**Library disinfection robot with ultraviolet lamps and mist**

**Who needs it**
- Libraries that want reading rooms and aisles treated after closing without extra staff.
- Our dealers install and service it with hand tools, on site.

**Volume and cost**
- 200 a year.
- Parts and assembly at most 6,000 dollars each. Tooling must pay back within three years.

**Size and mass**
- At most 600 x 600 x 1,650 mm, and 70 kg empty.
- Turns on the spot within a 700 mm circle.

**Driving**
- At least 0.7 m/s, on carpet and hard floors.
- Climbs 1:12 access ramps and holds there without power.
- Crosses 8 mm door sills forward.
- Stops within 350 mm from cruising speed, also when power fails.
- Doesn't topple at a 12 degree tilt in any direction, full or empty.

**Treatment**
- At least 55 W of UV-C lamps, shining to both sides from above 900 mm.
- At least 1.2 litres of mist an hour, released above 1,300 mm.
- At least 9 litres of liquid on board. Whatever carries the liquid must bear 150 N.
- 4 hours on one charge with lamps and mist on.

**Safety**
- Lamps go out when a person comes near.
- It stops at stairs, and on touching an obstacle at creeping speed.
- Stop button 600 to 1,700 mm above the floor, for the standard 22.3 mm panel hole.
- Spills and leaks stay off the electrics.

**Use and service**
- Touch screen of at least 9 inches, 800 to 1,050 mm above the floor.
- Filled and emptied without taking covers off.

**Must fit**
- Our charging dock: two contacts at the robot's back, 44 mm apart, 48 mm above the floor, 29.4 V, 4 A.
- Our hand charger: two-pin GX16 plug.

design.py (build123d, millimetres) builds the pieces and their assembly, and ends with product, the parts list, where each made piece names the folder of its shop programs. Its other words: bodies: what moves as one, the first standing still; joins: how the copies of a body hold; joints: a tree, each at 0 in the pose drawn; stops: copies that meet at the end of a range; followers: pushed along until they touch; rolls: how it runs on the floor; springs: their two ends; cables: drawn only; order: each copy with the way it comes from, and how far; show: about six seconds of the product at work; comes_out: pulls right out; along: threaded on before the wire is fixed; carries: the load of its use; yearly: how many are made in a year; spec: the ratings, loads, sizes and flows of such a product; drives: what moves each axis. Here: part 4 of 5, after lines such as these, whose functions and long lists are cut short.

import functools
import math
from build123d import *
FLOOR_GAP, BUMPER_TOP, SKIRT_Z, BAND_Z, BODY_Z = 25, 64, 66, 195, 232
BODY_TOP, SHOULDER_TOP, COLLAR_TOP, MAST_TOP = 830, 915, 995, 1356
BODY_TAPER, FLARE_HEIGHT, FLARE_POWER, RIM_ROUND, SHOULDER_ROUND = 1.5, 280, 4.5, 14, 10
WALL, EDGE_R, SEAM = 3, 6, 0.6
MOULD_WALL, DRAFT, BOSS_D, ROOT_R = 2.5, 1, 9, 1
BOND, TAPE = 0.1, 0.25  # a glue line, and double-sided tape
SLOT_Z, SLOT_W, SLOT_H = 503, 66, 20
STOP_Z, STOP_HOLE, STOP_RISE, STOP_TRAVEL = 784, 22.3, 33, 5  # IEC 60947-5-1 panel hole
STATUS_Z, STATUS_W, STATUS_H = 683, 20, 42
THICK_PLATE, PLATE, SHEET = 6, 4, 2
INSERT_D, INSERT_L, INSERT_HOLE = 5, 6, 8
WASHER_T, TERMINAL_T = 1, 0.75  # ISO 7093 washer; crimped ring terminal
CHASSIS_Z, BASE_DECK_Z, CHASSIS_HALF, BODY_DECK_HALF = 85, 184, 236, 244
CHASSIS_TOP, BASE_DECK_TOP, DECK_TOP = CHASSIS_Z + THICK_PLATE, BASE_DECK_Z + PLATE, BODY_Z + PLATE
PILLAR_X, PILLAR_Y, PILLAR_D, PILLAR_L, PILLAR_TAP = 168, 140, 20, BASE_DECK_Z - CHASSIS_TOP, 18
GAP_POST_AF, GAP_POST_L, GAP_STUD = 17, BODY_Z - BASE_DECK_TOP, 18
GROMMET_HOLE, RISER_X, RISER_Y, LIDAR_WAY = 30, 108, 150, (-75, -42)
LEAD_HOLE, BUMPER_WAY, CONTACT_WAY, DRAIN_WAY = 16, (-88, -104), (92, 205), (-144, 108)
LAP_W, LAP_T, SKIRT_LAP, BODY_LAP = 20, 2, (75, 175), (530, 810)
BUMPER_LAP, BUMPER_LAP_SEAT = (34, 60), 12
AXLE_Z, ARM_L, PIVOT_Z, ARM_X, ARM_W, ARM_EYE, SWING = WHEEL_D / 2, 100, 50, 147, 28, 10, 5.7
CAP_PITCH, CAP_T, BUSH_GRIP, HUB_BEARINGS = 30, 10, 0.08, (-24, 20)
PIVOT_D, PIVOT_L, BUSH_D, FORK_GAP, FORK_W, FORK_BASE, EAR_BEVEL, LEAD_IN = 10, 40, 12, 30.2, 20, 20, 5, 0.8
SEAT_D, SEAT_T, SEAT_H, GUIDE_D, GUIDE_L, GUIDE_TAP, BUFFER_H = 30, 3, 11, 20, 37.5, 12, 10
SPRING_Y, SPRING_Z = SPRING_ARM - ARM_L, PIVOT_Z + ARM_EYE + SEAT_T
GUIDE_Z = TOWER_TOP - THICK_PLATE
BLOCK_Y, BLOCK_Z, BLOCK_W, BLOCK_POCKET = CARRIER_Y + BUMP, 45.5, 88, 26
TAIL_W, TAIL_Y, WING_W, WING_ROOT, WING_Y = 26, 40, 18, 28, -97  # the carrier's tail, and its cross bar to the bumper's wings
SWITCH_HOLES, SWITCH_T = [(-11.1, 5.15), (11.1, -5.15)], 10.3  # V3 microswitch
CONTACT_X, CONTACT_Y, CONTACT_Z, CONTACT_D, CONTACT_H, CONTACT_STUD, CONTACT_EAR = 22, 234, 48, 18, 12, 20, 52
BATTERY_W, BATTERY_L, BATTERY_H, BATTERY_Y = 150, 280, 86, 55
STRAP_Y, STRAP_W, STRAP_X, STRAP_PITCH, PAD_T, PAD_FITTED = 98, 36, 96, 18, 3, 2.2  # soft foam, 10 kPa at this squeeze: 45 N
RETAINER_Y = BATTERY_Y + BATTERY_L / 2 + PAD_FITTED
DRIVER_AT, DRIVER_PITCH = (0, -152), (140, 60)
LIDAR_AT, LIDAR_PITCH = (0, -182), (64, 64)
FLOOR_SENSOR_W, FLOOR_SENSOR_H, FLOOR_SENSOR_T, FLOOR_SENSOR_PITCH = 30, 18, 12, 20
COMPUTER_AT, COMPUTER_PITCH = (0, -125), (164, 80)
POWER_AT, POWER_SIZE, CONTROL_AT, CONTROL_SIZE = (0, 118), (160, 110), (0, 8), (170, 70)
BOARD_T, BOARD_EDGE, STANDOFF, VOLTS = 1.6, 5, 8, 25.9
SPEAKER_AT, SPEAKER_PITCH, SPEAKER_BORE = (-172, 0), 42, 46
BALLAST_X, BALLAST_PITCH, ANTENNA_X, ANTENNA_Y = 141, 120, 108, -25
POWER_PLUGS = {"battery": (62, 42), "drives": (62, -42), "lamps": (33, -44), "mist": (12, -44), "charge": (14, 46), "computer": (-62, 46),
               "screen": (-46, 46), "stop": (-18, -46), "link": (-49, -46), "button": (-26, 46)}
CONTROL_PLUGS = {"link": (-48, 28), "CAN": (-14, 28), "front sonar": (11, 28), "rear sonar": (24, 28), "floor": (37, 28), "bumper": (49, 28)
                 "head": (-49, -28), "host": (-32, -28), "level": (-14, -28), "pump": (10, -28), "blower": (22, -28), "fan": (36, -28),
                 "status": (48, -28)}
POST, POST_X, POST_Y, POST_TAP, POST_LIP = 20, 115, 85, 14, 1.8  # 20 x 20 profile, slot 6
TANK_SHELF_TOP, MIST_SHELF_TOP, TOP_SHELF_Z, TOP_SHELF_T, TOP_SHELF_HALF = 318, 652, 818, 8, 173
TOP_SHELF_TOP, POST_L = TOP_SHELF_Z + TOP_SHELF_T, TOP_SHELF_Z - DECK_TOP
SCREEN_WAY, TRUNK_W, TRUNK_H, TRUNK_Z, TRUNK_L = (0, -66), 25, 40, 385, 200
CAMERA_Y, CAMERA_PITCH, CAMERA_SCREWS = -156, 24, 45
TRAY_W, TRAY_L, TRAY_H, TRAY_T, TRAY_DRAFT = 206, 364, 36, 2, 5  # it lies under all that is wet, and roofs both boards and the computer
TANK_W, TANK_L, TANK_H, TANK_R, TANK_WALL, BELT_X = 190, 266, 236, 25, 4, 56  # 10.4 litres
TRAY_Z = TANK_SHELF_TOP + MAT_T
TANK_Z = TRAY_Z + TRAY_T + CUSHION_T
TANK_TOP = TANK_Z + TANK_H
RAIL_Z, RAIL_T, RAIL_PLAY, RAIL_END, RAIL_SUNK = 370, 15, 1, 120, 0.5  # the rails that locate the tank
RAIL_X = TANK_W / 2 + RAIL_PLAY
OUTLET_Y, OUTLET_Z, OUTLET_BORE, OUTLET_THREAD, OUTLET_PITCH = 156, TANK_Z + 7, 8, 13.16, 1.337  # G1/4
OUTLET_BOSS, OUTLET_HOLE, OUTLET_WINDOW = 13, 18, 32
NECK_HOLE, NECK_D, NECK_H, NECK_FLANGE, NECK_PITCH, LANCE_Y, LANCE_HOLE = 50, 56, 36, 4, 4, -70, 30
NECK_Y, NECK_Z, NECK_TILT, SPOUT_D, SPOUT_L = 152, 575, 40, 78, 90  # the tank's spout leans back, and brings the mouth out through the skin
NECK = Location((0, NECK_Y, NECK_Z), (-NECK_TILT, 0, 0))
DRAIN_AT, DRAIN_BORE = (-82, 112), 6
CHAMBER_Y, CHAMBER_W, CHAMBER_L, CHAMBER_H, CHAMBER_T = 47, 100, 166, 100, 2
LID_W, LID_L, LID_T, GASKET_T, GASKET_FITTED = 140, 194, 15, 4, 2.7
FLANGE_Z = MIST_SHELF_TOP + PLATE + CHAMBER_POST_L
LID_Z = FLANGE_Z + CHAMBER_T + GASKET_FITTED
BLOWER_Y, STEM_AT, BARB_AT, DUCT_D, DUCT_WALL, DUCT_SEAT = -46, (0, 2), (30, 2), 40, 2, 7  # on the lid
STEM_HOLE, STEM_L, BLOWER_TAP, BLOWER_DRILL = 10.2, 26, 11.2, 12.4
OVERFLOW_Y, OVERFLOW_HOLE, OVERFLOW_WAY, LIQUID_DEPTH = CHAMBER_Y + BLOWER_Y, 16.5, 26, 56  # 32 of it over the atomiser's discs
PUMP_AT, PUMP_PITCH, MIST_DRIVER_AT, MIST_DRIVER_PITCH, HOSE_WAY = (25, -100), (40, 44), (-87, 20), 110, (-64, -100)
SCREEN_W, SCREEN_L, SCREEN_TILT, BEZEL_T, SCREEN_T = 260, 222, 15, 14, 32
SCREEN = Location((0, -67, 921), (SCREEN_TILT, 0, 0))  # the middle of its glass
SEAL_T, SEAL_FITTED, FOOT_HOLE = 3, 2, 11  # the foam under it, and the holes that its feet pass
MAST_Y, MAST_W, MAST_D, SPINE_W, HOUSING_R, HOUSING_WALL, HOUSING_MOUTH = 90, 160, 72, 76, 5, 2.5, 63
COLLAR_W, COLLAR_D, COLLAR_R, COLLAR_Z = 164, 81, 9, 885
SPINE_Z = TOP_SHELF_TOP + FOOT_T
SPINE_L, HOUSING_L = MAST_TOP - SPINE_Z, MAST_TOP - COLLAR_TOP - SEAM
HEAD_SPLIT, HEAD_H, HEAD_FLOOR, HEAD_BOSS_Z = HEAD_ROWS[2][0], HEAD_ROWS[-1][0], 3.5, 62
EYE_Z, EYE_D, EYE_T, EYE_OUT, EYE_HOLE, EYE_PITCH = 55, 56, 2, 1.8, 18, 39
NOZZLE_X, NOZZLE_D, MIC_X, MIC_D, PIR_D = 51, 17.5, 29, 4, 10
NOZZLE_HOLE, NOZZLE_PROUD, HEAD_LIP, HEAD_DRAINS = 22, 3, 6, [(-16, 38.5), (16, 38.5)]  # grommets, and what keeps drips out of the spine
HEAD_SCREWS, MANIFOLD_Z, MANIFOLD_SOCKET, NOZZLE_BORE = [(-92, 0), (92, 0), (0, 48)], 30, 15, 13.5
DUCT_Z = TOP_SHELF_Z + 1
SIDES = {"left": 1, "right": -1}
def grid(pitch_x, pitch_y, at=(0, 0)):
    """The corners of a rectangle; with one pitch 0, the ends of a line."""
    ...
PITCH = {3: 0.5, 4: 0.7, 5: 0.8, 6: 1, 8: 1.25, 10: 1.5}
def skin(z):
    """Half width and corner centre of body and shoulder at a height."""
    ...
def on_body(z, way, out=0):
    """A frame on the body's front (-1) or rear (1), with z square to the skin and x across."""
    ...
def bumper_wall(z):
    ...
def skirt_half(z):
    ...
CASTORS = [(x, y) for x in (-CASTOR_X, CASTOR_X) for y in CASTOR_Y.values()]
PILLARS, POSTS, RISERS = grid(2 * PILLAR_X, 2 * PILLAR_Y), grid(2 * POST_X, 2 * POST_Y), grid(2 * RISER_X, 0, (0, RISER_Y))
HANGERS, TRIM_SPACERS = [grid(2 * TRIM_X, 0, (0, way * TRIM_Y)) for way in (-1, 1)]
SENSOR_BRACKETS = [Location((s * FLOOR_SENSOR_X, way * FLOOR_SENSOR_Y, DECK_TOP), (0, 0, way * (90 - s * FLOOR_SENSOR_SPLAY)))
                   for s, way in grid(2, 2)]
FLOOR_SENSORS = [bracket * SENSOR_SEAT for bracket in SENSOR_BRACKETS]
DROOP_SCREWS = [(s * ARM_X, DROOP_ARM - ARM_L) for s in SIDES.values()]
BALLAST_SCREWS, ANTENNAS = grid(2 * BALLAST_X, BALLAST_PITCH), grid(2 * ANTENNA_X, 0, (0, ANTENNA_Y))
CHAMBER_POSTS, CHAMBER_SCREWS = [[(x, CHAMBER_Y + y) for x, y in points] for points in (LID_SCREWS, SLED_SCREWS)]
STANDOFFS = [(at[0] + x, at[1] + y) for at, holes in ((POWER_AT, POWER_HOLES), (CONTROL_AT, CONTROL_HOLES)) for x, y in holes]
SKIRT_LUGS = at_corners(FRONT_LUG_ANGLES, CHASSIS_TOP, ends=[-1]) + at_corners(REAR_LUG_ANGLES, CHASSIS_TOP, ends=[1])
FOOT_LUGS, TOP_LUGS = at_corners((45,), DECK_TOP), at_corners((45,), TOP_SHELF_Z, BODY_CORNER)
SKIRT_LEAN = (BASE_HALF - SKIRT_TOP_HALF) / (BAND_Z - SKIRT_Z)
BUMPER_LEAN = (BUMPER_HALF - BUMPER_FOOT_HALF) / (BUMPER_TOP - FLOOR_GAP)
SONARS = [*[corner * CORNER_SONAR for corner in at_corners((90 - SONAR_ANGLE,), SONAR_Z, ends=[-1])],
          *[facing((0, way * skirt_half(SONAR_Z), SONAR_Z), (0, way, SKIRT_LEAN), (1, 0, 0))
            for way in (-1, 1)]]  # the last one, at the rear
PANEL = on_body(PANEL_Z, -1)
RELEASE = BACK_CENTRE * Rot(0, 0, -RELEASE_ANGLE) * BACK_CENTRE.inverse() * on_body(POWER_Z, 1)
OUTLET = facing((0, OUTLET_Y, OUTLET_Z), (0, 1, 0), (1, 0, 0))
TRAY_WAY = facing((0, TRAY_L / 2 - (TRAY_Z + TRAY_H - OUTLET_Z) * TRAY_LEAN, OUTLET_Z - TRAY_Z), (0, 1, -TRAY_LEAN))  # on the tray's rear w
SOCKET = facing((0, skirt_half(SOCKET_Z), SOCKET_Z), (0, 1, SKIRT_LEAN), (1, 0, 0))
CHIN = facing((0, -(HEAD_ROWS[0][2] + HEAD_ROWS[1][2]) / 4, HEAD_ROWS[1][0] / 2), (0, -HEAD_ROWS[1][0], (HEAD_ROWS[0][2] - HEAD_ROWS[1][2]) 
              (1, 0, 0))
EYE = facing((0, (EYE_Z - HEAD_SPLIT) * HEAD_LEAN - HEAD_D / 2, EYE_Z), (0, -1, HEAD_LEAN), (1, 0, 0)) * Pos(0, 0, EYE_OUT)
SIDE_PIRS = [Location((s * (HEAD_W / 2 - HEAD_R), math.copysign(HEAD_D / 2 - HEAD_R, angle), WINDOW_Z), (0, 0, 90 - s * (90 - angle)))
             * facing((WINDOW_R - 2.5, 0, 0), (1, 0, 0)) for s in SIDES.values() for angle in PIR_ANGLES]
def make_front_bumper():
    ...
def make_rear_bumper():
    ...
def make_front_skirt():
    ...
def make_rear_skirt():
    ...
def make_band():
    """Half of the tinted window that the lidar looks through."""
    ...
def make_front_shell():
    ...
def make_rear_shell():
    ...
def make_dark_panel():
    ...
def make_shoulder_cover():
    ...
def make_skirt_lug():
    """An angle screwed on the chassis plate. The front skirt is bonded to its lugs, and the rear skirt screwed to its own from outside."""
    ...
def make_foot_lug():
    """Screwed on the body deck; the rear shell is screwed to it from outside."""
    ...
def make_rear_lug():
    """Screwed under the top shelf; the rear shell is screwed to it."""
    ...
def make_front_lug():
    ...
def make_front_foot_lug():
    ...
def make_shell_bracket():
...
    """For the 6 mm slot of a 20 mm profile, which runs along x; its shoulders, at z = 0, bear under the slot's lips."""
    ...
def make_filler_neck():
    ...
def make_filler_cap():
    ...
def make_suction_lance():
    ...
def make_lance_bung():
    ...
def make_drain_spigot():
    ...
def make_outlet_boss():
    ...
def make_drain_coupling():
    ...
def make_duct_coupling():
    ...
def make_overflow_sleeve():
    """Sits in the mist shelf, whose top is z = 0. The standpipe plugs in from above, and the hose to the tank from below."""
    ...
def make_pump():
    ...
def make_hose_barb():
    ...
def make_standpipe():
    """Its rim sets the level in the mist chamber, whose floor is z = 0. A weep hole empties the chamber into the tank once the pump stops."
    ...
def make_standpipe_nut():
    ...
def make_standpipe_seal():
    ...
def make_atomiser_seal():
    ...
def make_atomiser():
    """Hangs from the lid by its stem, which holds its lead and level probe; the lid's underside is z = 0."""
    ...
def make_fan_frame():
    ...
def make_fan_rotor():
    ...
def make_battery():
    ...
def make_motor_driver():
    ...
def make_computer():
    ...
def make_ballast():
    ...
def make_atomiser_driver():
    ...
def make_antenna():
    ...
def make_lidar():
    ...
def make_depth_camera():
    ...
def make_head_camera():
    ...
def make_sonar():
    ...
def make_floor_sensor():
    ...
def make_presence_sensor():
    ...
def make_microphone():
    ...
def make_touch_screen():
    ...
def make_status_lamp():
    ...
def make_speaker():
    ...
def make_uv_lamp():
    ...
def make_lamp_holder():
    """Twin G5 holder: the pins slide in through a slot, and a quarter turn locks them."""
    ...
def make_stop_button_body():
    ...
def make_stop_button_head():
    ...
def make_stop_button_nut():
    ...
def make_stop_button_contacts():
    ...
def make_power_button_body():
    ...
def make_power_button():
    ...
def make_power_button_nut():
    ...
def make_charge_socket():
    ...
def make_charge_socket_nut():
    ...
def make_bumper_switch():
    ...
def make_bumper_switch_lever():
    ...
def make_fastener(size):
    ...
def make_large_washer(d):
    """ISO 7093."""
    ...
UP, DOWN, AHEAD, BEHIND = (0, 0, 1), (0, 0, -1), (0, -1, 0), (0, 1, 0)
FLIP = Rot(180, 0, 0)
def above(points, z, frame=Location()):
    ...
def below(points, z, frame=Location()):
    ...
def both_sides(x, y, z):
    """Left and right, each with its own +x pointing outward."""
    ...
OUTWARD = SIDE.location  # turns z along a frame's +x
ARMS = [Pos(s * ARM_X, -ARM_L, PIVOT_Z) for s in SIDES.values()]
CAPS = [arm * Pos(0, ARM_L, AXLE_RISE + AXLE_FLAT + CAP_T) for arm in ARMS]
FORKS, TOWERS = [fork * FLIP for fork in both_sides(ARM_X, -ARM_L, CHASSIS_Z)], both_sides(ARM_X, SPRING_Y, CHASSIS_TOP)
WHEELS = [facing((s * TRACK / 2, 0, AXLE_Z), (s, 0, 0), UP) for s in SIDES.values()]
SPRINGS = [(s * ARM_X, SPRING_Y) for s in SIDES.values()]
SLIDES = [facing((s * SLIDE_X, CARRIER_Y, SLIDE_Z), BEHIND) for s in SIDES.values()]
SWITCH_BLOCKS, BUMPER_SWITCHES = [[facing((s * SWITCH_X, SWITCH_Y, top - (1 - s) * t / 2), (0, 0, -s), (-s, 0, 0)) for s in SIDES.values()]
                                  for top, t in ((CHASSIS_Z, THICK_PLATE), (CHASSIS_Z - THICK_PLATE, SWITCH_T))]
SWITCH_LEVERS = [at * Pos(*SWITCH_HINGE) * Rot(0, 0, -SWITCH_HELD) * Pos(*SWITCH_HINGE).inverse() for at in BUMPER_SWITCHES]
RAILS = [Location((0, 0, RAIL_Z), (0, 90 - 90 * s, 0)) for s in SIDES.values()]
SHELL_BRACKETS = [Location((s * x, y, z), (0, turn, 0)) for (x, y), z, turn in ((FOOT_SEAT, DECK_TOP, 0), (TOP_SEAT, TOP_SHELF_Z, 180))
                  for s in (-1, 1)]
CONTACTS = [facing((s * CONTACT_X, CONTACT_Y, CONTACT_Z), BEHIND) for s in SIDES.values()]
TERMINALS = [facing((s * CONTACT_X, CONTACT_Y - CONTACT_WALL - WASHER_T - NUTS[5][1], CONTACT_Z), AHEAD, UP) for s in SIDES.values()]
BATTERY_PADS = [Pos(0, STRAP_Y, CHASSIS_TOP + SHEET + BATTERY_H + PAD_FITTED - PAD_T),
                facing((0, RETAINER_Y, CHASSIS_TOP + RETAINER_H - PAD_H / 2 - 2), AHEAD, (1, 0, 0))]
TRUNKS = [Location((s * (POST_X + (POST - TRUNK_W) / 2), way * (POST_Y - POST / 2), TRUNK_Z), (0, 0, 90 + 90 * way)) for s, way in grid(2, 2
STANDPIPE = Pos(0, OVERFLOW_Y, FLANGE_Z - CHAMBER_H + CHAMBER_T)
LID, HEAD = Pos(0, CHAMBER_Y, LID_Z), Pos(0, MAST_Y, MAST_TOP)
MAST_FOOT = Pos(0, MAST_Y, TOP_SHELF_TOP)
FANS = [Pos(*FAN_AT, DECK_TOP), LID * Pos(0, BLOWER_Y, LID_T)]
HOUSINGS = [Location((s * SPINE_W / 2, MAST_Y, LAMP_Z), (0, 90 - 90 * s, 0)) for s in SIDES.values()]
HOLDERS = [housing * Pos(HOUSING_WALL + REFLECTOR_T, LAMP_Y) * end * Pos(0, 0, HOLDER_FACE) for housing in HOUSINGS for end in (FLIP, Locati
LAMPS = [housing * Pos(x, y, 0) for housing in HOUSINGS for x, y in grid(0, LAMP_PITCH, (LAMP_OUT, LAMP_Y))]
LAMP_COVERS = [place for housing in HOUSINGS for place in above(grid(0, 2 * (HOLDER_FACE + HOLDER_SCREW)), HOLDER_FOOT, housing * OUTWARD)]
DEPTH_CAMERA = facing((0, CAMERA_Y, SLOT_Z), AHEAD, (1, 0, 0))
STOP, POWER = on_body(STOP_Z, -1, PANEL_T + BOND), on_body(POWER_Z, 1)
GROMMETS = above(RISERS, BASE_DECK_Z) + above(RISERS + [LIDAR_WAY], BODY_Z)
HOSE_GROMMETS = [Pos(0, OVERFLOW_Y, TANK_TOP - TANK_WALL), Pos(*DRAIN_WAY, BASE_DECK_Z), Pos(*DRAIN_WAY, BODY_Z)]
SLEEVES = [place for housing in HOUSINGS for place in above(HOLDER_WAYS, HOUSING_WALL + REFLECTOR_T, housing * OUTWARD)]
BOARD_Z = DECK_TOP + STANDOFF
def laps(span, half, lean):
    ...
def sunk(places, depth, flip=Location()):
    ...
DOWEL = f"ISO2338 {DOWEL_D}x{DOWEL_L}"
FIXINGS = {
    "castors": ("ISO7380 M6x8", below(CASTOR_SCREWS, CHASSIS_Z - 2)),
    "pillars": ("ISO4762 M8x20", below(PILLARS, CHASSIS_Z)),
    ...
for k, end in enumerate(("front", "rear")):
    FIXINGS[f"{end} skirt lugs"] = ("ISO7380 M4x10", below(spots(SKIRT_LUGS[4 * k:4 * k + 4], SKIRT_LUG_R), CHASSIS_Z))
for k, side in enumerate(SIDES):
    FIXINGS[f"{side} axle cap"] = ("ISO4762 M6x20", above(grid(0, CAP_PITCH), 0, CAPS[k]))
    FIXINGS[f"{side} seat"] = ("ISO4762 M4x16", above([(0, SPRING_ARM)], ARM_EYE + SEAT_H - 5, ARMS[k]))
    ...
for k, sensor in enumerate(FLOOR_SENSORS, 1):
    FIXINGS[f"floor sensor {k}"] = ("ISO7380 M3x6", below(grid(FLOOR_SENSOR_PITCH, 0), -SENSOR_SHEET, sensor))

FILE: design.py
HAMMER_NUTS = [*sunk(FIXINGS["tank rails"][1], POST_X - POST / 2 - RAIL_X - RAIL_SUNK + POST_LIP),
               *sunk(FIXINGS["camera bracket"][1], WASHER_T + SHEET + POST_LIP)]
# Large washers bridge the slots in the bumper's wings, in its carrier, in the switch blocks and in the posts, and spare the contact block
WASHERS = {4: ["front bumper ends", "carrier tail", "camera bracket"], 5: ["tank shelf", "mist shelf", "switch blocks", "contact nuts"]}


def copies(piece, *numbers):
    return [f"{piece}-{n}" for n in numbers]


# Threads pressed into plastics and sheet: the fixing, the part, how far it lies under the screw's head, and the copies that hold them
PRESSED = [("rear bumper", "INSERT M4x6", WALL, copies("Contact block", 1, 1)),
           ("bezel", "INSERT M4x6", MOULD_WALL, ["Screen housing-1"] * 4),
           ("head dome", "INSERT M4x6", WALL, ["Head dome-1"] * 3),
           ("rear shell", "INSERT M4x6", WALL + BOND, copies("Foot lug", 1, 2) + copies("Rear lug", 1, 2)),
           ("front shell", "INSERT M4x6", SHEET, copies("Front foot lug", 1, 2) + copies("Front lug", 1, 2)),
           ("foot lugs", "INSERT M4x6", PLATE, copies("Foot lug", 1, 2)),
           ("front skirt lugs", "CLINCH M4", THICK_PLATE + SHEET, copies("Skirt lug", 1, 2, 3, 4)),
           ("rear skirt lugs", "CLINCH M4", THICK_PLATE + SHEET, copies("Skirt lug", 5, 6, 7, 8)),
           ("rear skirt", "CLINCH M4", WALL + TAPE + SHEET, copies("Skirt lug", 5, 6, 7, 8)),
           ("tank shelf", "CLINCH M5", WASHER_T + POST + SHEET, ["Tank shelf-1"] * 4),
           ("mist shelf", "CLINCH M5", WASHER_T + POST + SHEET, ["Mist shelf-1"] * 4),
           ("mist units", "CLINCH M4", 3 + SHEET, ["Mist shelf-1"] * 6),
           ("chamber plate", "CLINCH M4", PLATE + SHEET, ["Mist shelf-1"] * 2),
           ("screen housing", "CLINCH M4", 2 * WALL + SEAL_FITTED + SHEET, ["Screen bracket-1"] * 4)]
for fixing, size, depth, _ in PRESSED:
    FIXINGS[f"{fixing} threads"] = (size, sunk(FIXINGS[fixing][1], depth, FLIP if size.startswith("CLINCH") else Location()))
KINDS = {"ISO4762": "Cap screw", "ISO7380": "Button screw", "ISO10642": "Countersunk screw", "ISO4032": "Nut", "ISO7040": "Lock nut",
         "CLINCH": "Clinch nut", "INSERT": "Insert", "ISO2338": "Dowel"}


def fastener_name(size):
    standard, numbers = size.split()
    return f"{KINDS[standard]} {numbers}"


def fasteners(size):
    return [place * make_fastener(size) for part, places in FIXINGS.values() if part == size for place in places]


def washers(d):
    return [place * make_large_washer(d) for fixing in WASHERS[d] for place in sunk(FIXINGS[fixing][1], WASHER_T)]


def named(*fixings):
    """The copies of these fixings."""
    count, names = {}, []
    for fixing, (size, places) in FIXINGS.items():
        first = count.get(size, 0)
        count[size] = first + len(places)
        if fixing in fixings:
            names += copies(fastener_name(size), *range(first + 1, count[size] + 1))
    return names


def each(places, piece):
    return [place * piece for place in places]


if __name__ == "__main__":
    assembly = Compound(children=[
        Pos(0, 0, CHASSIS_Z) * make_chassis_plate(),  # Chassis plate-1
        *each(above(CASTORS, CHASSIS_Z), make_castor_plate()),  # Castor plate
        *each(above(CASTORS, CHASSIS_Z), make_castor_fork()),  # Castor fork
        *each(above(CASTORS, CHASSIS_Z), make_castor_wheel()),  # Castor wheel
        *each(FORKS, make_pivot_block()),  # Pivot block
        *each([fork * Pos(-FORK_GAP / 2, 0, FORK_RISE) * OUTWARD for fork in FORKS], make_pivot_screw()),  # Pivot screw
        *each(ARMS, make_swing_arm()),  # Swing arm
        *each([arm * face * OUTWARD for arm in ARMS for face in both_sides(ARM_W / 2, 0, 0)], make_pivot_bush()),  # Pivot bush
        *each(CAPS, make_axle_cap()),  # Axle cap
        *each(below(DROOP_SCREWS, CHASSIS_Z), make_droop_screw()),  # Droop screw
        *each(WHEELS, make_hub_motor_axle()),  # Hub motor axle
        *each(WHEELS, make_hub_motor_stator()),  # Hub motor stator
        *each(WHEELS, make_hub_motor_encoder()),  # Hub motor encoder
        *each(WHEELS, make_hub_motor_brake()),  # Hub motor brake
        *each(WHEELS, make_hub_motor_lining()),  # Hub motor lining
        *each([wheel * Pos(0, 0, z) for wheel in WHEELS for z in HUB_BEARINGS], make_hub_motor_bearing()),  # Hub motor bearing
        *each(WHEELS, make_hub_motor_magnets()),  # Hub motor magnets
        *each(WHEELS, make_hub_motor_back_iron()),  # Hub motor back iron
        *each(WHEELS, make_hub_motor_rotor()),  # Hub motor rotor
        *each(WHEELS, make_hub_motor_cover()),  # Hub motor cover
        *each(WHEELS, make_drive_tyre()),  # Drive tyre
        *each(above(SPRINGS, SPRING_Z - SEAT_T), make_spring_seat()),  # Spring seat
        *each(above(SPRINGS, SPRING_Z), make_wheel_spring()),  # Wheel spring
        *each(TOWERS, make_spring_tower()),  # Spring tower
        *each(below(SPRINGS, GUIDE_Z), make_spring_guide()),  # Spring guide
        *each(above(SPRINGS, GUIDE_Z - GUIDE_L), make_bump_stop()),  # Bump stop
        *each(above(SPRINGS, GUIDE_Z - GUIDE_L), make_bump_stop_stud()),  # Bump stop stud
        Pos(0, BLOCK_Y, BLOCK_Z) * make_bumper_guide(),  # Bumper guide-1
        Pos(0, 0, FLOOR_GAP + WALL) * make_bumper_carrier(),  # Bumper carrier-1
        *each(SLIDES, make_slide_screw()),  # Slide screw
        *each(SLIDES, make_bumper_spring()),  # Bumper spring
        *each(SWITCH_BLOCKS, make_switch_block()),  # Switch block
        *each(BUMPER_SWITCHES, make_bumper_switch()),  # Bumper switch
        *each(SWITCH_LEVERS, make_bumper_switch_lever()),  # Bumper switch lever
        Pos(0, 0, FLOOR_GAP) * make_front_bumper(),  # Front bumper-1
        Pos(0, TAIL_Y, CHASSIS_Z) * FLIP * make_tail_hanger(),  # Tail hanger-1
        *each(SENSOR_BRACKETS, make_sensor_bracket()),  # Sensor bracket
        *each(FLOOR_SENSORS, make_floor_sensor()),  # Floor sensor
        *each(below(HANGERS, CHASSIS_Z), make_bumper_hanger()),  # Bumper hanger
        Pos(0, 0, FLOOR_GAP) * make_rear_bumper(),  # Rear bumper-1
        *each(laps(BUMPER_LAP, bumper_wall, -BUMPER_LEAN), make_bumper_lap()),  # Bumper lap
        *each(above(TRIM_SPACERS, FLOOR_GAP + WALL), make_spacer()),  # Spacer
        Pos(0, CONTACT_Y, FLOOR_GAP + WALL) * make_contact_block(),  # Contact block-1
        *each(CONTACTS, make_charging_contact()),  # Charging contact
        *each(TERMINALS, make_ring_terminal()),  # Ring terminal
        Pos(*DRIVER_AT, CHASSIS_TOP) * make_motor_driver(),  # Motor driver-1
        Pos(0, BATTERY_Y, CHASSIS_TOP) * make_battery_tray(),  # Battery tray-1
        Pos(0, BATTERY_Y, CHASSIS_TOP + SHEET) * make_battery(),  # Battery-1
        *each(BATTERY_PADS, make_battery_pad()),  # Battery pad
        Pos(0, RETAINER_Y, CHASSIS_TOP) * make_battery_retainer(),  # Battery retainer-1
        Pos(0, STRAP_Y, CHASSIS_TOP + SHEET) * make_battery_strap(),  # Battery strap-1
        *each(above(PILLARS, CHASSIS_TOP), make_pillar()),  # Pillar
        Pos(0, 0, BASE_DECK_Z) * make_base_deck(),  # Base deck-1
        *each(above(PILLARS, BASE_DECK_TOP), make_gap_post()),  # Gap post
        Pos(*LIDAR_AT, BASE_DECK_TOP) * make_lidar(),  # Lidar-1
        Pos(0, 0, BODY_Z) * make_body_deck(),  # Body deck-1
        *each(GROMMETS, make_grommet(GROMMET_HOLE, PLATE)),  # Deck grommet
        *each(above([BUMPER_WAY, CONTACT_WAY, DRAIN_WAY], CHASSIS_Z), make_grommet(LEAD_HOLE, THICK_PLATE)),  # Chassis grommet
        Pos(*HOSE_WAY, MIST_SHELF_TOP - SHEET) * make_grommet(LEAD_HOLE, SHEET),  # Hose grommet-1
        *each(HOSE_GROMMETS, make_grommet(LEAD_HOLE, TANK_WALL)),  # Tank grommet
        Pos(*SCREEN_WAY, TOP_SHELF_Z) * make_grommet(GROMMET_HOLE, TOP_SHELF_T),  # Shelf grommet-1
        *each(above(STANDOFFS, DECK_TOP), make_standoff()),  # Standoff
        Pos(*POWER_AT, BOARD_Z) * make_power_board(),  # Power board-1
        Pos(*CONTROL_AT, BOARD_Z) * make_control_board(),  # Control board-1
        Pos(*COMPUTER_AT, DECK_TOP) * make_computer(),  # Computer-1
        Pos(*SPEAKER_AT, DECK_TOP) * make_speaker(),  # Speaker-1
        *each(FANS, make_fan_frame()),  # Fan frame
        *each(FANS, make_fan_rotor()),  # Fan rotor
        *each(above(POSTS, DECK_TOP), make_frame_post()),  # Frame post
        *each(TRUNKS, make_cable_trunking()),  # Cable trunking
        Pos(0, 0, TANK_SHELF_TOP) * make_tank_shelf(),  # Tank shelf-1
        Pos(0, 0, TANK_SHELF_TOP) * make_tank_mat(),  # Tank mat-1
        Pos(0, 0, TRAY_Z) * make_drip_tray(),  # Drip tray-1
        Pos(*DRAIN_AT, TRAY_Z) * make_drain_spigot(),  # Drain spigot-1
        Pos(0, 0, TRAY_Z + TRAY_T) * make_tank_cushion(),  # Tank cushion-1
        Pos(0, 0, TANK_Z) * make_tank(),  # Tank-1
        OUTLET * make_outlet_boss(),  # Outlet boss-1
        OUTLET * Pos(0, 0, OUTLET_BOSS) * make_drain_coupling(),  # Drain coupling-1
        Pos(0, 0, TRAY_Z) * TRAY_WAY * Pos(0, 0, -TRAY_T) * make_grommet(OUTLET_HOLE, TRAY_T),  # Tray grommet-1
        *each(RAILS, make_tank_rail()),  # Tank rail
        *each(HAMMER_NUTS, make_hammer_nut()),  # Hammer nut
        *each(above(grid(2 * BELT_X, 0), TANK_Z), make_tank_strap()),  # Tank strap
        NECK * make_filler_neck(),  # Filler neck-1
        NECK * Pos(0, 0, NECK_H) * make_filler_cap(),  # Filler cap-1
        Pos(0, LANCE_Y, TANK_TOP) * make_suction_lance(),  # Suction lance-1
        Pos(0, LANCE_Y, TANK_TOP) * make_lance_bung(),  # Lance bung-1
        Pos(0, -POST_Y, SLOT_Z) * make_camera_bracket(),  # Camera bracket-1
        DEPTH_CAMERA * make_depth_camera(),  # Depth camera-1
        Pos(0, 0, MIST_SHELF_TOP) * make_mist_shelf(),  # Mist shelf-1
        Pos(0, 0, NECK_Z) * make_filler_pocket(),  # Filler pocket-1
        Pos(*PUMP_AT, MIST_SHELF_TOP) * make_pump(),  # Pump-1
        Pos(*MIST_DRIVER_AT, MIST_SHELF_TOP) * make_atomiser_driver(),  # Atomiser driver-1
        Pos(0, OVERFLOW_Y, MIST_SHELF_TOP) * make_overflow_sleeve(),  # Overflow sleeve-1
        Pos(0, CHAMBER_Y, MIST_SHELF_TOP) * make_chamber_plate(),  # Chamber plate-1
        *each(above(CHAMBER_POSTS, MIST_SHELF_TOP + PLATE), make_chamber_post()),  # Chamber post
        Pos(0, CHAMBER_Y, FLANGE_Z) * make_mist_chamber(),  # Mist chamber-1
        STANDPIPE * make_standpipe(),  # Standpipe-1
        STANDPIPE * make_standpipe_seal(),  # Standpipe seal-1
        STANDPIPE * Pos(0, 0, -CHAMBER_T) * make_standpipe_nut(),  # Standpipe nut-1
        LID * Pos(0, 0, -GASKET_FITTED) * make_chamber_gasket(),  # Chamber gasket-1
        LID * make_chamber_lid(),  # Chamber lid-1
        Pos(0, MAST_Y, LID_Z + LID_T - DUCT_SEAT) * make_duct_stub(),  # Duct stub-1
        Pos(0, MAST_Y, LID_Z + LID_T) * make_duct_coupling(),  # Duct coupling-1
        LID * Pos(*STEM_AT) * make_atomiser(),  # Atomiser-1
        LID * Pos(*STEM_AT) * make_atomiser_seal(),  # Atomiser seal-1
        LID * Location((*BARB_AT, LID_T), (0, 0, -45)) * make_hose_barb(),  # Hose barb-1
        Pos(0, 0, TOP_SHELF_Z) * make_top_shelf(),  # Top shelf-1
        *each(below(grid(2 * BALLAST_X, 0), TOP_SHELF_Z), make_ballast()),  # Lamp ballast
        *each(above(ANTENNAS, TOP_SHELF_TOP), make_antenna()),  # Antenna
        Pos(0, 0, TOP_SHELF_TOP) * make_screen_bracket(),  # Screen bracket-1
        MAST_FOOT * make_mast_foot(),  # Mast foot-1
        Pos(0, MAST_Y, SPINE_Z) * make_mast_spine(),  # Mast spine-1
        Pos(0, 0, BODY_TOP) * make_shoulder_cover(),  # Shoulder cover-1
        Pos(0, MAST_Y, COLLAR_Z) * make_mast_collar(),  # Mast collar-1
        SCREEN * Pos(0, 0, -SCREEN_T) * make_screen_gasket(),  # Screen gasket-1
        SCREEN * make_screen_housing(),  # Screen housing-1
        SCREEN * make_screen_bezel(),  # Screen bezel-1
        SCREEN * make_touch_screen(),  # Touch screen-1
        *each(HOUSINGS, make_lamp_housing()),  # Lamp housing
        *each([housing * Pos(HOUSING_WALL, 0, 0) for housing in HOUSINGS], make_reflector()),  # Reflector
        *each(SLEEVES, make_cable_sleeve()),  # Cable sleeve
        *each(HOLDERS, make_lamp_holder()),  # Lamp holder
        *each(LAMP_COVERS, make_lamp_cover()),  # Lamp cover
        *each(LAMPS, make_uv_lamp()),  # UV lamp
        HEAD * make_head_base(),  # Head base-1
        Pos(0, MAST_Y, DUCT_Z) * make_mist_duct(),  # Mist duct-1
        HEAD * Pos(0, 0, MANIFOLD_Z) * make_mist_manifold(),  # Mist manifold-1
        HEAD * make_head_dome(),  # Head dome-1
        *each(above(grid(2 * NOZZLE_X, 0), HEAD_H - WALL, HEAD), make_grommet(NOZZLE_HOLE, WALL)),  # Nozzle grommet
        HEAD * EYE * Pos(0, 0, -EYE_OUT - WALL - 0.04) * make_head_camera(),  # Head camera-1
        HEAD * EYE * Pos(0, 0, -EYE_T) * make_eye_window(),  # Eye window-1
        *each([HEAD * place for place in (CHIN, *SIDE_PIRS)], make_presence_sensor()),  # Presence sensor
        *each(both_sides(0, MAST_Y, MAST_TOP), make_sensor_window()),  # Sensor window
        *each(above(grid(2 * MIC_X, 0), 0, HEAD * CHIN), make_microphone()),  # Microphone
        Pos(0, 0, BODY_Z) * make_front_shell(),  # Front shell-1
        Pos(0, 0, BODY_Z) * make_rear_shell(),  # Rear shell-1
        *each(FOOT_LUGS[2:], make_foot_lug()),  # Foot lug
        *each(FOOT_LUGS[:2], make_front_foot_lug()),  # Front foot lug
        *each(SHELL_BRACKETS, make_shell_bracket()),  # Shell bracket
        *each(TOP_LUGS[:2], make_front_lug()),  # Front lug
        *each(TOP_LUGS[2:], make_rear_lug()),  # Rear lug
        *each(laps(BODY_LAP, lambda z: skin(z)[0], math.tan(math.radians(BODY_TAPER))), make_body_lap()),  # Body lap
        PANEL * make_dark_panel(),  # Dark panel-1
        on_body(STATUS_Z, -1) * make_status_lamp(),  # Status lamp-1
        STOP * make_stop_button_body(),  # Stop button body-1
        STOP * make_stop_button_head(),  # Stop button head-1

        on_body(STOP_Z, -1, -WALL - 0.4) * make_stop_button_nut(),  # Stop button nut-1
        STOP * make_stop_button_contacts(),  # Stop button contacts-1
        POWER * make_power_button_body(),  # Power button body-1
        POWER * make_power_button(),  # Power button-1
        POWER * Pos(0, 0, -WALL - 0.3) * make_power_button_nut(),  # Power button nut-1
        RELEASE * make_power_button_body(),  # Release button body-1
        RELEASE * make_power_button(),  # Release button-1
        RELEASE * Pos(0, 0, -WALL - 0.3) * make_power_button_nut(),  # Release button nut-1
        Pos(0, 0, SKIRT_Z) * make_front_skirt(),  # Front skirt-1
        Pos(0, 0, SKIRT_Z) * make_rear_skirt(),  # Rear skirt-1
        *each(SKIRT_LUGS, make_skirt_lug()),  # Skirt lug
        *each(laps(SKIRT_LAP, skirt_half, SKIRT_LEAN), make_skirt_lap()),  # Skirt lap
        *each([Location((0, 0, BAND_Z), (0, 0, turn)) for turn in (180, 0)], make_band()),  # Band
        *each(SONARS, make_sonar()),  # Sonar
        SOCKET * make_charge_socket(),  # Charge socket-1
        SOCKET * Pos(0, 0, -WALL - 0.15) * make_charge_socket_nut(),  # Charge socket nut-1
        *fasteners("ISO4762 M3x12"),  # Cap screw M3x12
        *fasteners("ISO4762 M3x16"),  # Cap screw M3x16
        *fasteners("ISO4762 M4x16"),  # Cap screw M4x16
        *fasteners("ISO4762 M4x20"),  # Cap screw M4x20
        *fasteners("ISO4762 M4x30"),  # Cap screw M4x30
        *fasteners("ISO4762 M4x35"),  # Cap screw M4x35
        *fasteners("ISO4762 M5x16"),  # Cap screw M5x16
        *fasteners("ISO4762 M5x40"),  # Cap screw M5x40
        *fasteners("ISO4762 M6x12"),  # Cap screw M6x12
        *fasteners("ISO4762 M6x20"),  # Cap screw M6x20
        *fasteners("ISO4762 M8x20"),  # Cap screw M8x20
        *fasteners("ISO7380 M3x6"),  # Button screw M3x6
        *fasteners("ISO7380 M3x8"),  # Button screw M3x8
        *fasteners("ISO7380 M4x8"),  # Button screw M4x8
        *fasteners("ISO7380 M4x10"),  # Button screw M4x10
        *fasteners("ISO7380 M4x12"),  # Button screw M4x12
        *fasteners("ISO7380 M5x10"),  # Button screw M5x10
        *fasteners("ISO7380 M5x12"),  # Button screw M5x12
        *fasteners("ISO7380 M5x16"),  # Button screw M5x16
        *fasteners("ISO7380 M5x25"),  # Button screw M5x25
        *fasteners("ISO7380 M6x8"),  # Button screw M6x8
        *fasteners("ISO7380 M6x16"),  # Button screw M6x16
        *fasteners("ISO10642 M3x8"),  # Countersunk screw M3x8
        *fasteners("ISO10642 M4x12"),  # Countersunk screw M4x12
        *fasteners("ISO10642 M4x14"),  # Countersunk screw M4x14
        *fasteners(DOWEL),  # Dowel 6x12
        *fasteners("ISO4032 M5"),  # Nut M5
        *fasteners("ISO4032 M6"),  # Nut M6
        *fasteners("ISO4032 M10"),  # Nut M10
        *fasteners("ISO7040 M5"),  # Lock nut M5
        *fasteners("ISO7040 M6"),  # Lock nut M6
        *washers(4),  # Large washer M4
        *washers(5),  # Large washer M5
        *fasteners("CLINCH M4"),  # Clinch nut M4
        *fasteners("CLINCH M5"),  # Clinch nut M5
        *fasteners("INSERT M4x6"),  # Insert M4x6
    ])


# ---- The product's lists
def made(material, finish, *names, **more):
    return {name: {"folder": name.lower().replace(" ", "_"), "material": material, "finish": finish, **more} for name in names}


def bought(unit, material, finish, grams, *threads, **more):
    return {"bought": unit, "material": material, "finish": finish, "grams": grams, **({"threads": list(threads)} if threads else {}), **more}


def thread(male, d, start, end, pitch=None, at=(0, 0)):
    return {"male": male, "d": d, "pitch": pitch or PITCH[d], "from": [*at, start], "to": [*at, end]}


def point(frame, x=0, y=0, z=0):
    return [round(v, 3) for v in (frame * Pos(x, y, z)).position]


def axis(frame, sign=1):
    return [round(sign * v, 5) for v in frame.z_axis.direction]


def put(names, way=None, travel=60, **more):
    return {"put": [names] if isinstance(names, str) else names, **({"from": list(way), "travel": travel} if way else {}), **more}


def by_direction(pairs, travel):
    """One step for each direction that these (copy, place) pairs come from."""
    ways = {}
    for name, place in pairs:
        ways.setdefault(tuple(axis(place)), []).append(name)
    return [put(names, way, travel) for way, names in ways.items()]


def fit(*fixings, sunk_by=0):
    """The steps that put these fixings in, each after its washer."""
    steps = []
    for fixing in fixings:
        size, places = FIXINGS[fixing]
        for d, users in WASHERS.items():
            seats = [(user, place) for user in users for place in FIXINGS[user][1]]
            steps += by_direction([(f"Large washer M{d}-{n}", place) for n, (user, place) in enumerate(seats, 1) if user == fixing], 12)
        steps += by_direction(zip(named(fixing), places), (float(size.split("x")[1]) + 2 if "x" in size else 12) + sunk_by)
    return steps


def threaded(copy):
    """The steps that take a piece and give it its inserts or clinch nuts."""
    pairs = [(name, place) for fixing, _, _, holders in PRESSED
             for name, place, holder in zip(named(f"{fixing} threads"), FIXINGS[f"{fixing} threads"][1], holders) if holder == copy]
    return [put(copy), *by_direction(pairs, INSERT_HOLE)]


def group(name, steps, way=None, travel=60, **more):
    """Built aside, then put in as one."""
    return [{"group": name, "steps": steps}, put(f"@{name}", way, travel, **more)]


def hinge(name, on, at, about, **more):
    return {"name": name, "type": "hinge", "on": on, "moves": name, "at": list(at), "axis": list(about), **more}


def slide(name, at, along, travel):
    return {"name": name, "type": "slide", "on": "frame", "moves": name, "at": list(at), "axis": list(along), "range": [0, travel]}


def lead(d, *corners, finish="black rubber", start="frame"):
    """A cable along straight runs, rounded at each corner."""
    corners = [Vector(*corner) for corner in corners]
    runs = [b - a for a, b in zip(corners, corners[1:])]
    room = [run.length * (0.95 if k in (0, len(runs) - 1) else 0.48) for k, run in enumerate(runs)]
    stations = [(corners[0], runs[0])]
    for k, corner in enumerate(corners[1:-1]):
        back = min(5 * d, room[k], room[k + 1])
        stations += [(corner - runs[k].normalized() * back, runs[k]), (corner + runs[k + 1].normalized() * back, runs[k + 1])]
    stations.append((corners[-1], runs[-1]))
    return {"d": d, "finish": finish, "through": [["frame" if k else start, [round(v, 2) for v in at], [round(v, 3) for v in way.normalized()]]
                                                  for k, (at, way) in enumerate(stations)]}


def from_board(at, plug, z, dx=0):
    """Up from a board's socket to a height."""
    return [(at[0] + plug[0] + dx, at[1] + plug[1], height) for height in (BOARD_Z + BOARD_T, z)]


def power(plug, z, dx=0):
    return from_board(POWER_AT, POWER_PLUGS[plug], z, dx)


def control(plug, z, dx=0):
    return from_board(CONTROL_AT, CONTROL_PLUGS[plug], z, dx)


def port(x, z):
    """Out of one of the computer's ports, and up to a height."""
    y = COMPUTER_AT[1] + 49
    return [(x, y, DECK_TOP + 28), (x, y + 26, DECK_TOP + 28), (x, y + 26, z)]


def upright(x, y, start, end):
    return [(x, y, start), (x, y, end)]


def rear_of(frame, depth, run, x=0, y=0):
    """Into the back of a unit that is so deep."""
    return [point(frame, x, y, -depth - run), point(frame, x, y, -depth)]


def through_chassis(dx, dy=0):
    return upright(BUMPER_WAY[0] + dx, BUMPER_WAY[1] + dy, 116, 70)


def to_switch(k, terminal, y):
    """From ahead, under the chassis, to a bumper switch's terminal."""
    end = point(BUMPER_SWITCHES[k], *terminal, SWITCH_T / 2)
    return [(end[0], y, end[2]), end]


def to_floor_sensor(k, side):
    """Into one side of a floor sensor."""
    return [point(FLOOR_SENSORS[k], side * (FLOOR_SENSOR_W / 2 + run), 2, 4) for run in (14, 0)]


def into_mast(x, y, top):
    """In from the side, close under the top shelf, and up the spine beside the duct."""
    return [(x + math.copysign(18, x), MAST_Y + y, TOP_SHELF_Z - 9), *upright(x, MAST_Y + y, SPINE_Z - 3, top)]


def motor_fixed(n):
    return [f"Hub motor {part}-{n}" for part in ("axle", "stator", "encoder", "brake")]


def motor_turning(n):
    return [*[f"Hub motor {part}-{n}" for part in ("rotor", "magnets", "back iron", "lining", "cover")],
            *copies("Hub motor bearing", 2 * n - 1, 2 * n), f"Drive tyre-{n}"]


def drive_steps(n, side):
    out = (SIDES[side], 0, 0)
    return group(f"{side} drive", [
        put(f"Swing arm-{n}"), put(f"Pivot bush-{2 * n - 1}", (1, 0, 0), 12), put(f"Pivot bush-{2 * n}", (-1, 0, 0), 12),
        put(f"Spring seat-{n}", UP), *fit(f"{side} seat"),
        *group(f"{side} fork", [put(f"Pivot block-{n}"), *fit(f"{side} dowels")], UP), put(f"Pivot screw-{n}", out),
        put(motor_fixed(n) + motor_turning(n), out), put(f"Axle cap-{n}", UP, 90), *fit(f"{side} axle cap")], DOWN, 150)


def tower_steps(n, side):
    return group(f"{side} tower", [put(f"Spring tower-{n}"), put(f"Spring guide-{n}", DOWN, 90), *fit(f"{side} guide"),
                                   put([f"Bump stop-{n}", f"Bump stop stud-{n}"], DOWN)], UP, 100)


def lamp_steps(n, side):
    out = (SIDES[side], 0, 0)
    return [put(f"Lamp housing-{n}", out), put(f"Reflector-{n}", UP, HOUSING_L + 10), put(copies("Cable sleeve", 2 * n - 1, 2 * n), out),
            put(copies("Lamp holder", 2 * n - 1, 2 * n), out), put(copies("Lamp cover", 2 * n - 1, 2 * n), out), *fit(f"{side} lamp holders")]


BOTH, FOUR = list(enumerate(SIDES, 1)), range(1, 5)
PLUGS_Z, UNITS_Z = CHASSIS_TOP + 42, MIST_SHELF_TOP + 34  # where leads reach the units on the chassis, and those on the mist shelf over its rim
PUMP_Z = MIST_SHELF_TOP + 22
COMMON, MAKE = (-9, -15.9), (21.9, 4.5)  # a bumper switch's terminals
HUB_MOTOR = "brushless hub motor 6.5 inch, 24 V 150 W, 5 N m, 200 rpm, solid tyre, Hall sensors, 4096-count encoder and 4 N m spring-applied brake"
CASTOR = "swivel castor, top plate 60 x 60, 63 x 20 polyurethane, 50 kg"
STOP_BUTTON = "emergency stop button 22 mm, low 40 mm head, twist release, 2 NC"
POWER_BUTTON = "latching stainless push button for a 19 mm hole, 5 A"
RELEASE_BUTTON = "momentary stainless push button for a 19 mm hole, 5 A"
CHARGE_SOCKET = "two-pin GX16 charging socket, 7 A"
LANCE = "suction lance with bung, foot filter and reed-chain level sender"
SWITCH = "lever microswitch V3, lever 26 mm, 5 A 250 V"
FAN = "axial fan 60 x 60 x 25 with potted brushless motor, 12 V 5 W, 6800 rpm, 65 m3/h, 150 Pa"
OVERFLOW = "overflow standpipe with weep hole, M16 bulkhead nut, sealing washer and barb for 8 mm hose"
BUFFER = "rubber buffer with stud 15 x 10, M4 x 10"

product = {
    "name": "Library service robot with lamp and mist mast",
    "yearly": 200,
    "pieces": {
        **made("ABS", "white plastic", "Front shell", "Rear shell", "Front skirt", "Rear skirt", "Body lap", "Skirt lap"),
        **made("ASA", "white plastic", "Head base", "Head dome"),  # ASA wherever the lamps shine
        **made("ASA", "#cfd0d2 plastic", "Shoulder cover"),
        **made("ABS", "#94979b plastic", "Front bumper", "Rear bumper"),
        **made("acrylic", "#1d4a66 plastic", "Band"),
        **made("acrylic", "black plastic", "Eye window"),
        **made("PC", "#2b3838 plastic", "Dark panel"),
        **made("ASA", "#b9b9bd plastic", "Mast collar"),
        **made("ASA", "#d3dfe4 plastic", "Screen bezel"),
        **made("ABS", "black plastic", "Screen housing"),
        **made("PA12", "black plastic", "Contact block"),
        **made("PA12", "grey paint", "Mist manifold"),
        **made("PA12", "#94979b plastic", "Bumper lap"),
        **made("PA12", "white paint", "Lamp cover"),
        **made("PA12", "white plastic", "Foot lug", "Front foot lug", "Front lug", "Rear lug"),
        **made("mild steel S235", "dark grey paint", "Chassis plate", "Base deck", "Body deck"),
        **made("mild steel S235", "zinc steel", "Spring tower", "Bumper carrier", "Axle cap", "Battery retainer", "Switch block"),
        **made("galvanised steel DX51D", "zinc steel", "Battery tray", "Battery strap", "Tank shelf", "Mist shelf", "Camera bracket",
               "Screen bracket", "Skirt lug", "Shell bracket", "Sensor bracket"),
        **made("free-cutting steel 11SMnPb30", "zinc steel", "Gap post", threads=[thread(True, 8, -3, -GAP_STUD)]),
        **made("aluminium 6061-T6", "aluminium", "Pillar", threads=[thread(False, 8, PILLAR_L, PILLAR_L - PILLAR_TAP)]),
        **made("aluminium 6061-T6", "aluminium", "Top shelf", "Spacer", "Bumper hanger", "Chamber post", "Swing arm", "Pivot block",
               "Spring guide", "Mast foot", "Tail hanger", "Chamber plate"),
        **made("aluminium 6063-T6", "aluminium", "Frame post"),
        **made("aluminium 6063-T6", "#b9b9bd paint", "Mast spine"),
        **made("aluminium 6063-T6", "white paint", "Lamp housing"),
        **made("aluminium 1050-H14", "polished aluminium", "Reflector"),
        **made("acetal (POM)", "black plastic", "Spring seat", "Bumper guide", "Tank rail"),
        **made("spring steel", "blackened steel", "Wheel spring", "Bumper spring"),
        **made("brass C360", "nickel", "Charging contact"),
        **made("HDPE", "#e6e8df plastic", "Tank", "Drip tray", "Filler pocket"),
        **made("HDPE", "#a9abae plastic", "Sensor window", flexible=True),
        **made("PP", "#e6e8df plastic", "Mist chamber"),
        **made("PVC", "grey plastic", "Chamber lid", "Mist duct", "Duct stub"),
        **made("rubber EPDM", "black rubber", "Tank mat", "Tank cushion"),
        **made("foam", "black foam", "Battery pad", "Screen gasket", "Chamber gasket"),  # closed-cell EPDM sponge
        **made("FR4", "green", "Power board", "Control board"),
        "Hub motor axle": bought(HUB_MOTOR, "steel", "steel", 172),
        "Hub motor stator": bought(HUB_MOTOR, "electrical steel and copper", "copper", 1200),
        "Hub motor encoder": bought(HUB_MOTOR, "FR4", "green plastic", 12),
        "Hub motor brake": bought(HUB_MOTOR, "steel and copper", "zinc steel", 620),
        "Hub motor lining": bought(HUB_MOTOR, "phenolic friction lining", "dark grey plastic", 10),
        "Hub motor bearing": bought(HUB_MOTOR, "steel", "steel", 69),
        "Hub motor magnets": bought(HUB_MOTOR, "neodymium", "nickel", 280),
        "Hub motor back iron": bought(HUB_MOTOR, "mild steel", "steel", 313),
        "Hub motor rotor": bought(HUB_MOTOR, "aluminium", "black paint", 374),
        "Hub motor cover": bought(HUB_MOTOR, "aluminium", "black paint", 130),
        "Drive tyre": bought(HUB_MOTOR, "rubber", "black rubber", 440),
        "Castor plate": bought(CASTOR, "zinc steel", "zinc steel", 86),
        "Castor fork": bought(CASTOR, "zinc steel", "zinc steel", 108),
        "Castor wheel": bought(CASTOR, "polyurethane", "grey plastic", 55),
        "Pivot screw": bought("shoulder screw 10 x 40, M8, ISO 7379, 12.9", "alloy steel 12.9", "blackened steel", 39, thread(True, 8, -2.5, -13)),
        "Slide screw": bought("shoulder screw 8 x 60, M6, ISO 7379, 12.9", "alloy steel 12.9", "blackened steel", 31, thread(True, 6, -2.5, -11)),
        "Droop screw": bought("shoulder screw 8 x 50, M6, ISO 7379, 12.9", "alloy steel 12.9", "blackened steel", 27, thread(True, 6, -2.5, -11)),
        "Pivot bush": bought("flanged plain bush 10 x 12 x 10, flange 18, plastic", "filled pa6 with solid lubricant", "dark grey plastic", 0.7),
        "Bump stop": bought(BUFFER, "rubber", "black rubber", 1.5),
        "Bump stop stud": bought(BUFFER, "zinc steel", "zinc steel", 2.4, thread(True, 4, 0, 10)),
        "Bumper switch": bought(SWITCH, "pbt", "black plastic", 6.1),
        "Bumper switch lever": bought(SWITCH, "stainless steel 304", "stainless steel", 0.6),
        "Deck grommet": bought("rubber grommet for a 30 mm hole, 30 x 25, 4 mm panel", "rubber", "black rubber", 3),
        "Shelf grommet": bought("rubber grommet for a 30 mm hole, 30 x 25, 8 mm panel", "rubber", "black rubber", 4),
        "Chassis grommet": bought("rubber grommet for a 16 mm hole, 11 mm bore, 6 mm panel", "rubber", "black rubber", 1.7),
        "Tank grommet": bought("rubber grommet for a 16 mm hole, 11 mm bore, 4 mm panel", "rubber EPDM", "black rubber", 1.5),
        "Tray grommet": bought("rubber grommet for an 18 mm hole, 13 mm bore, 2 mm panel", "rubber EPDM", "black rubber", 1.4),
        "Nozzle grommet": bought("silicone grommet for a 22 mm hole, 17 mm bore, 3 mm panel", "silicone", "white rubber", 2),
        "Overflow sleeve": bought("sleeve grommet for a 16 mm hole, 11 mm bore, 2 mm panel, 23 long", "rubber EPDM", "black rubber", 3),
        "Hammer nut": bought("hammer nut for profile 20, slot 6, M4, steel", "mild steel", "zinc steel", 1.1, thread(False, 4, 1.3, -3.1)),
        "Cable sleeve": bought("silicone cable sleeve 10 x 7, 9 long", "silicone", "white rubber", 0.5),
        "Cable trunking": bought("slotted trunking 25 x 40 with cover, self-adhesive, 200 long", "PVC", "grey plastic", 46),
        "Ring terminal": bought("insulated ring terminal for an M5 stud, 1.5 mm2", "copper", "nickel", 1),
        **{f"Large washer M{d}": bought(f"washer ISO 7093 M{d}, {3 * d} x 1", "zinc steel", "zinc steel", grams)
           for d, grams in ((4, 0.8), (5, 1.2))},
        "Hose grommet": bought("rubber grommet for a 16 mm hole, 11 mm bore, 2 mm panel", "rubber", "black rubber", 1.2),
        "Standoff": bought("brass board standoff M3, 8 mm high, with a 6 mm stud", "brass", "brass", 1.8, thread(True, 3, 0, -6),
                           thread(False, 3, STANDOFF, STANDOFF - 6)),
        "Battery": bought("lithium-ion battery pack 25.9 V 42 Ah, 1088 Wh, 7S12P, with 40 A protection board (BMS), thermistor and pull handle",
                          "lithium cells in a steel case", "#2f5fa8 paint", 6300),
        "Motor driver": bought("dual servo driver for hub motors, 24 V (input 20 to 55), 2 x 15 A, 30 A peak, CAN, enable input, two brake outputs "
                               "with release input", "aluminium", "black paint", 450),
        "Computer": bought("fanless navigation computer 12 V 20 W with inertial sensor, Wi-Fi and audio output", "aluminium", "dark grey paint", 950),
        "Lidar": bought("360 degree time-of-flight lidar, 30 m, USB 5 V 2 W", "pc", "black plastic", 190),
        "Depth camera": bought("stereo depth camera 90 x 25, USB 5 V 2 W", "aluminium", "black paint", 75,
                               *[thread(False, 3, 0, 6, at=at) for at in grid(CAMERA_SCREWS, 0)]),
        "Head camera": bought("flanged camera module, 2 megapixels, USB 5 V 1 W", "pc", "black plastic", 25,
                              *[thread(False, 3, 0, -5, at=at) for at in grid(EYE_PITCH, 0)]),
        "Sonar": bought("ultrasonic range sensor with two 10 mm transducers, 5 V 0.1 W, serial bus", "pbt", "dark grey plastic", 12),
        "Floor sensor": bought("infrared time-of-flight range finder, 2 degree beam, 0.2 to 8 m, 250 Hz, 5 V 0.35 W, serial bus", "pc",
                               "black plastic", 6, *[thread(False, 3, 0, 6, at=at) for at in grid(FLOOR_SENSOR_PITCH, 0)]),
        "Presence sensor": bought("PIR presence sensor 10 mm, 12 m, 100 degree view, 5 V 0.01 W, solid-state output that conducts while all is still",
                                  "pc", "dark grey plastic", 1.5),
        "Microphone": bought("electret microphone capsule 4 mm", "aluminium", "black paint", 0.1),
        "Touch screen": bought("10.1 inch touch display with cover glass and computer, 12 V 8 W", "glass", "#232a55 plastic", 720),
        "Status lamp": bought("green LED charge indicator 20 x 42, 5 V 0.2 W", "pc", "#2fd6b0 plastic", 14),
        "Speaker": bought("loudspeaker with a 52 mm square frame, 8 ohm 5 W", "zinc steel", "zinc steel", 106),
        "Antenna": bought("Wi-Fi stub antenna on a bulkhead stud", "abs", "black plastic", 9, thread(True, 6, 0, -10)),
        "Fan frame": bought(FAN, "pbt, glass-filled", "black plastic", 38),
        "Fan rotor": bought(FAN, "pbt, glass-filled", "dark grey plastic", 22),
        "UV lamp": bought("UV-C lamp T5, G5, 288 mm, 16 W", "quartz glass", "#c4b8fa plastic", 30),
        "Lamp holder": bought("twin G5 lamp holder with sprung contact clips, turn to lock", "pbt", "white plastic", 18),
        "Lamp ballast": bought("electronic lamp driver 24 V (regulated, input 20 to 32) for 2 x 16 W", "aluminium", "aluminium", 160),
        "Pump": bought("diaphragm pump 12 V 4 W, 0.4 l/min, PP head, FKM valves", "pp", "black plastic", 190),
        "Atomiser": bought("six-disc ultrasonic atomiser 1.7 MHz, 1.5 l/h, with level probe", "stainless steel 316", "stainless steel", 520,
                           thread(True, 10, 0, STEM_L)),
        "Atomiser seal": bought("flat sealing washer 10 x 16 x 1.5", "rubber EPDM", "black rubber", 0.2),
        "Atomiser driver": bought("atomiser driver 24 V 60 W (regulated, input 20 to 32)", "aluminium", "aluminium", 150),
        "Hose barb": bought("elbow hose barb M6 for 6 mm hose", "pp", "white plastic", 1.5, thread(True, 6, 0, -12)),
        "Drain spigot": bought("spin-weld spigot for 8 mm hose", "HDPE", "#e6e8df plastic", 0.6),
        "Outlet boss": bought("spin-weld boss G1/4", "HDPE", "#e6e8df plastic", 1.6, thread(False, OUTLET_THREAD, OUTLET_BOSS, 2, OUTLET_PITCH)),
        "Drain coupling": bought("quick coupling with shut-off valve, long G1/4 shank, EPDM seals", "pp", "grey plastic", 12,
                                 thread(True, OUTLET_THREAD, 2, -10, OUTLET_PITCH)),
        "Duct coupling": bought("soft silicone sleeve for 40 mm pipe, 39 x 45 x 55", "silicone", "white rubber", 25),
        "Standpipe": bought(OVERFLOW, "pp", "white plastic", 6, thread(True, 16, 0, -5.5, 1.5)),
        "Standpipe nut": bought(OVERFLOW, "stainless steel 316", "stainless steel", 3.5, thread(False, 16, 0, -3, 1.5)),
        "Standpipe seal": bought(OVERFLOW, "rubber EPDM", "black rubber", 0.4),
        "Suction lance": bought(LANCE, "pp", "grey plastic", 38),
        "Lance bung": bought(LANCE, "rubber EPDM", "black rubber", 8),
        "Filler neck": bought("spin-weld filler neck 56 x 4", "HDPE", "#e6e8df plastic", 37, thread(True, NECK_D, NECK_H, NECK_H - 16, NECK_PITCH)),
        "Filler cap": bought("vented screw cap 56 x 4", "HDPE", "#1d4a66 plastic", 22, thread(False, NECK_D, 0, -14, NECK_PITCH)),
        "Tank strap": bought("webbing strap 25 mm with cam buckle", "fabric", "black fabric", 55),
        "Stop button body": bought(STOP_BUTTON, "pa6", "black plastic", 14, thread(True, 22, -13, -0.5, 1.5)),
        "Stop button head": bought(STOP_BUTTON, "pa6", "#d8324a plastic", 12),
        "Stop button nut": bought(STOP_BUTTON, "pa6", "grey plastic", 4, thread(False, 22, -6, 0, 1.5)),
        "Stop button contacts": bought(STOP_BUTTON, "pa6", "grey plastic", 28),
        "Power button body": bought(POWER_BUTTON, "stainless steel 304", "stainless steel", 22, thread(True, 19, 0, -16, 1)),
        "Power button": bought(POWER_BUTTON, "stainless steel 304", "stainless steel", 3.6),
        "Power button nut": bought(POWER_BUTTON, "nickel brass", "nickel", 4, thread(False, 19, 0, -3, 1)),
        "Release button body": bought(RELEASE_BUTTON, "stainless steel 304", "stainless steel", 22, thread(True, 19, 0, -16, 1)),
        "Release button": bought(RELEASE_BUTTON, "stainless steel 304", "stainless steel", 3.6),
        "Release button nut": bought(RELEASE_BUTTON, "nickel brass", "nickel", 4, thread(False, 19, 0, -3, 1)),
        "Charge socket": bought(CHARGE_SOCKET, "zinc", "nickel", 10, thread(True, 16, 0, -12, 1)),
        "Charge socket nut": bought(CHARGE_SOCKET, "nickel brass", "nickel", 2.5, thread(False, 16, 0, -3, 1)),
        **{fastener_name(size): {"bought": size} for size, _ in FIXINGS.values()},
        "Nut M5": {"bought": "ISO4032 M5", "material": "brass", "finish": "nickel"},  # it carries the charging current
    },
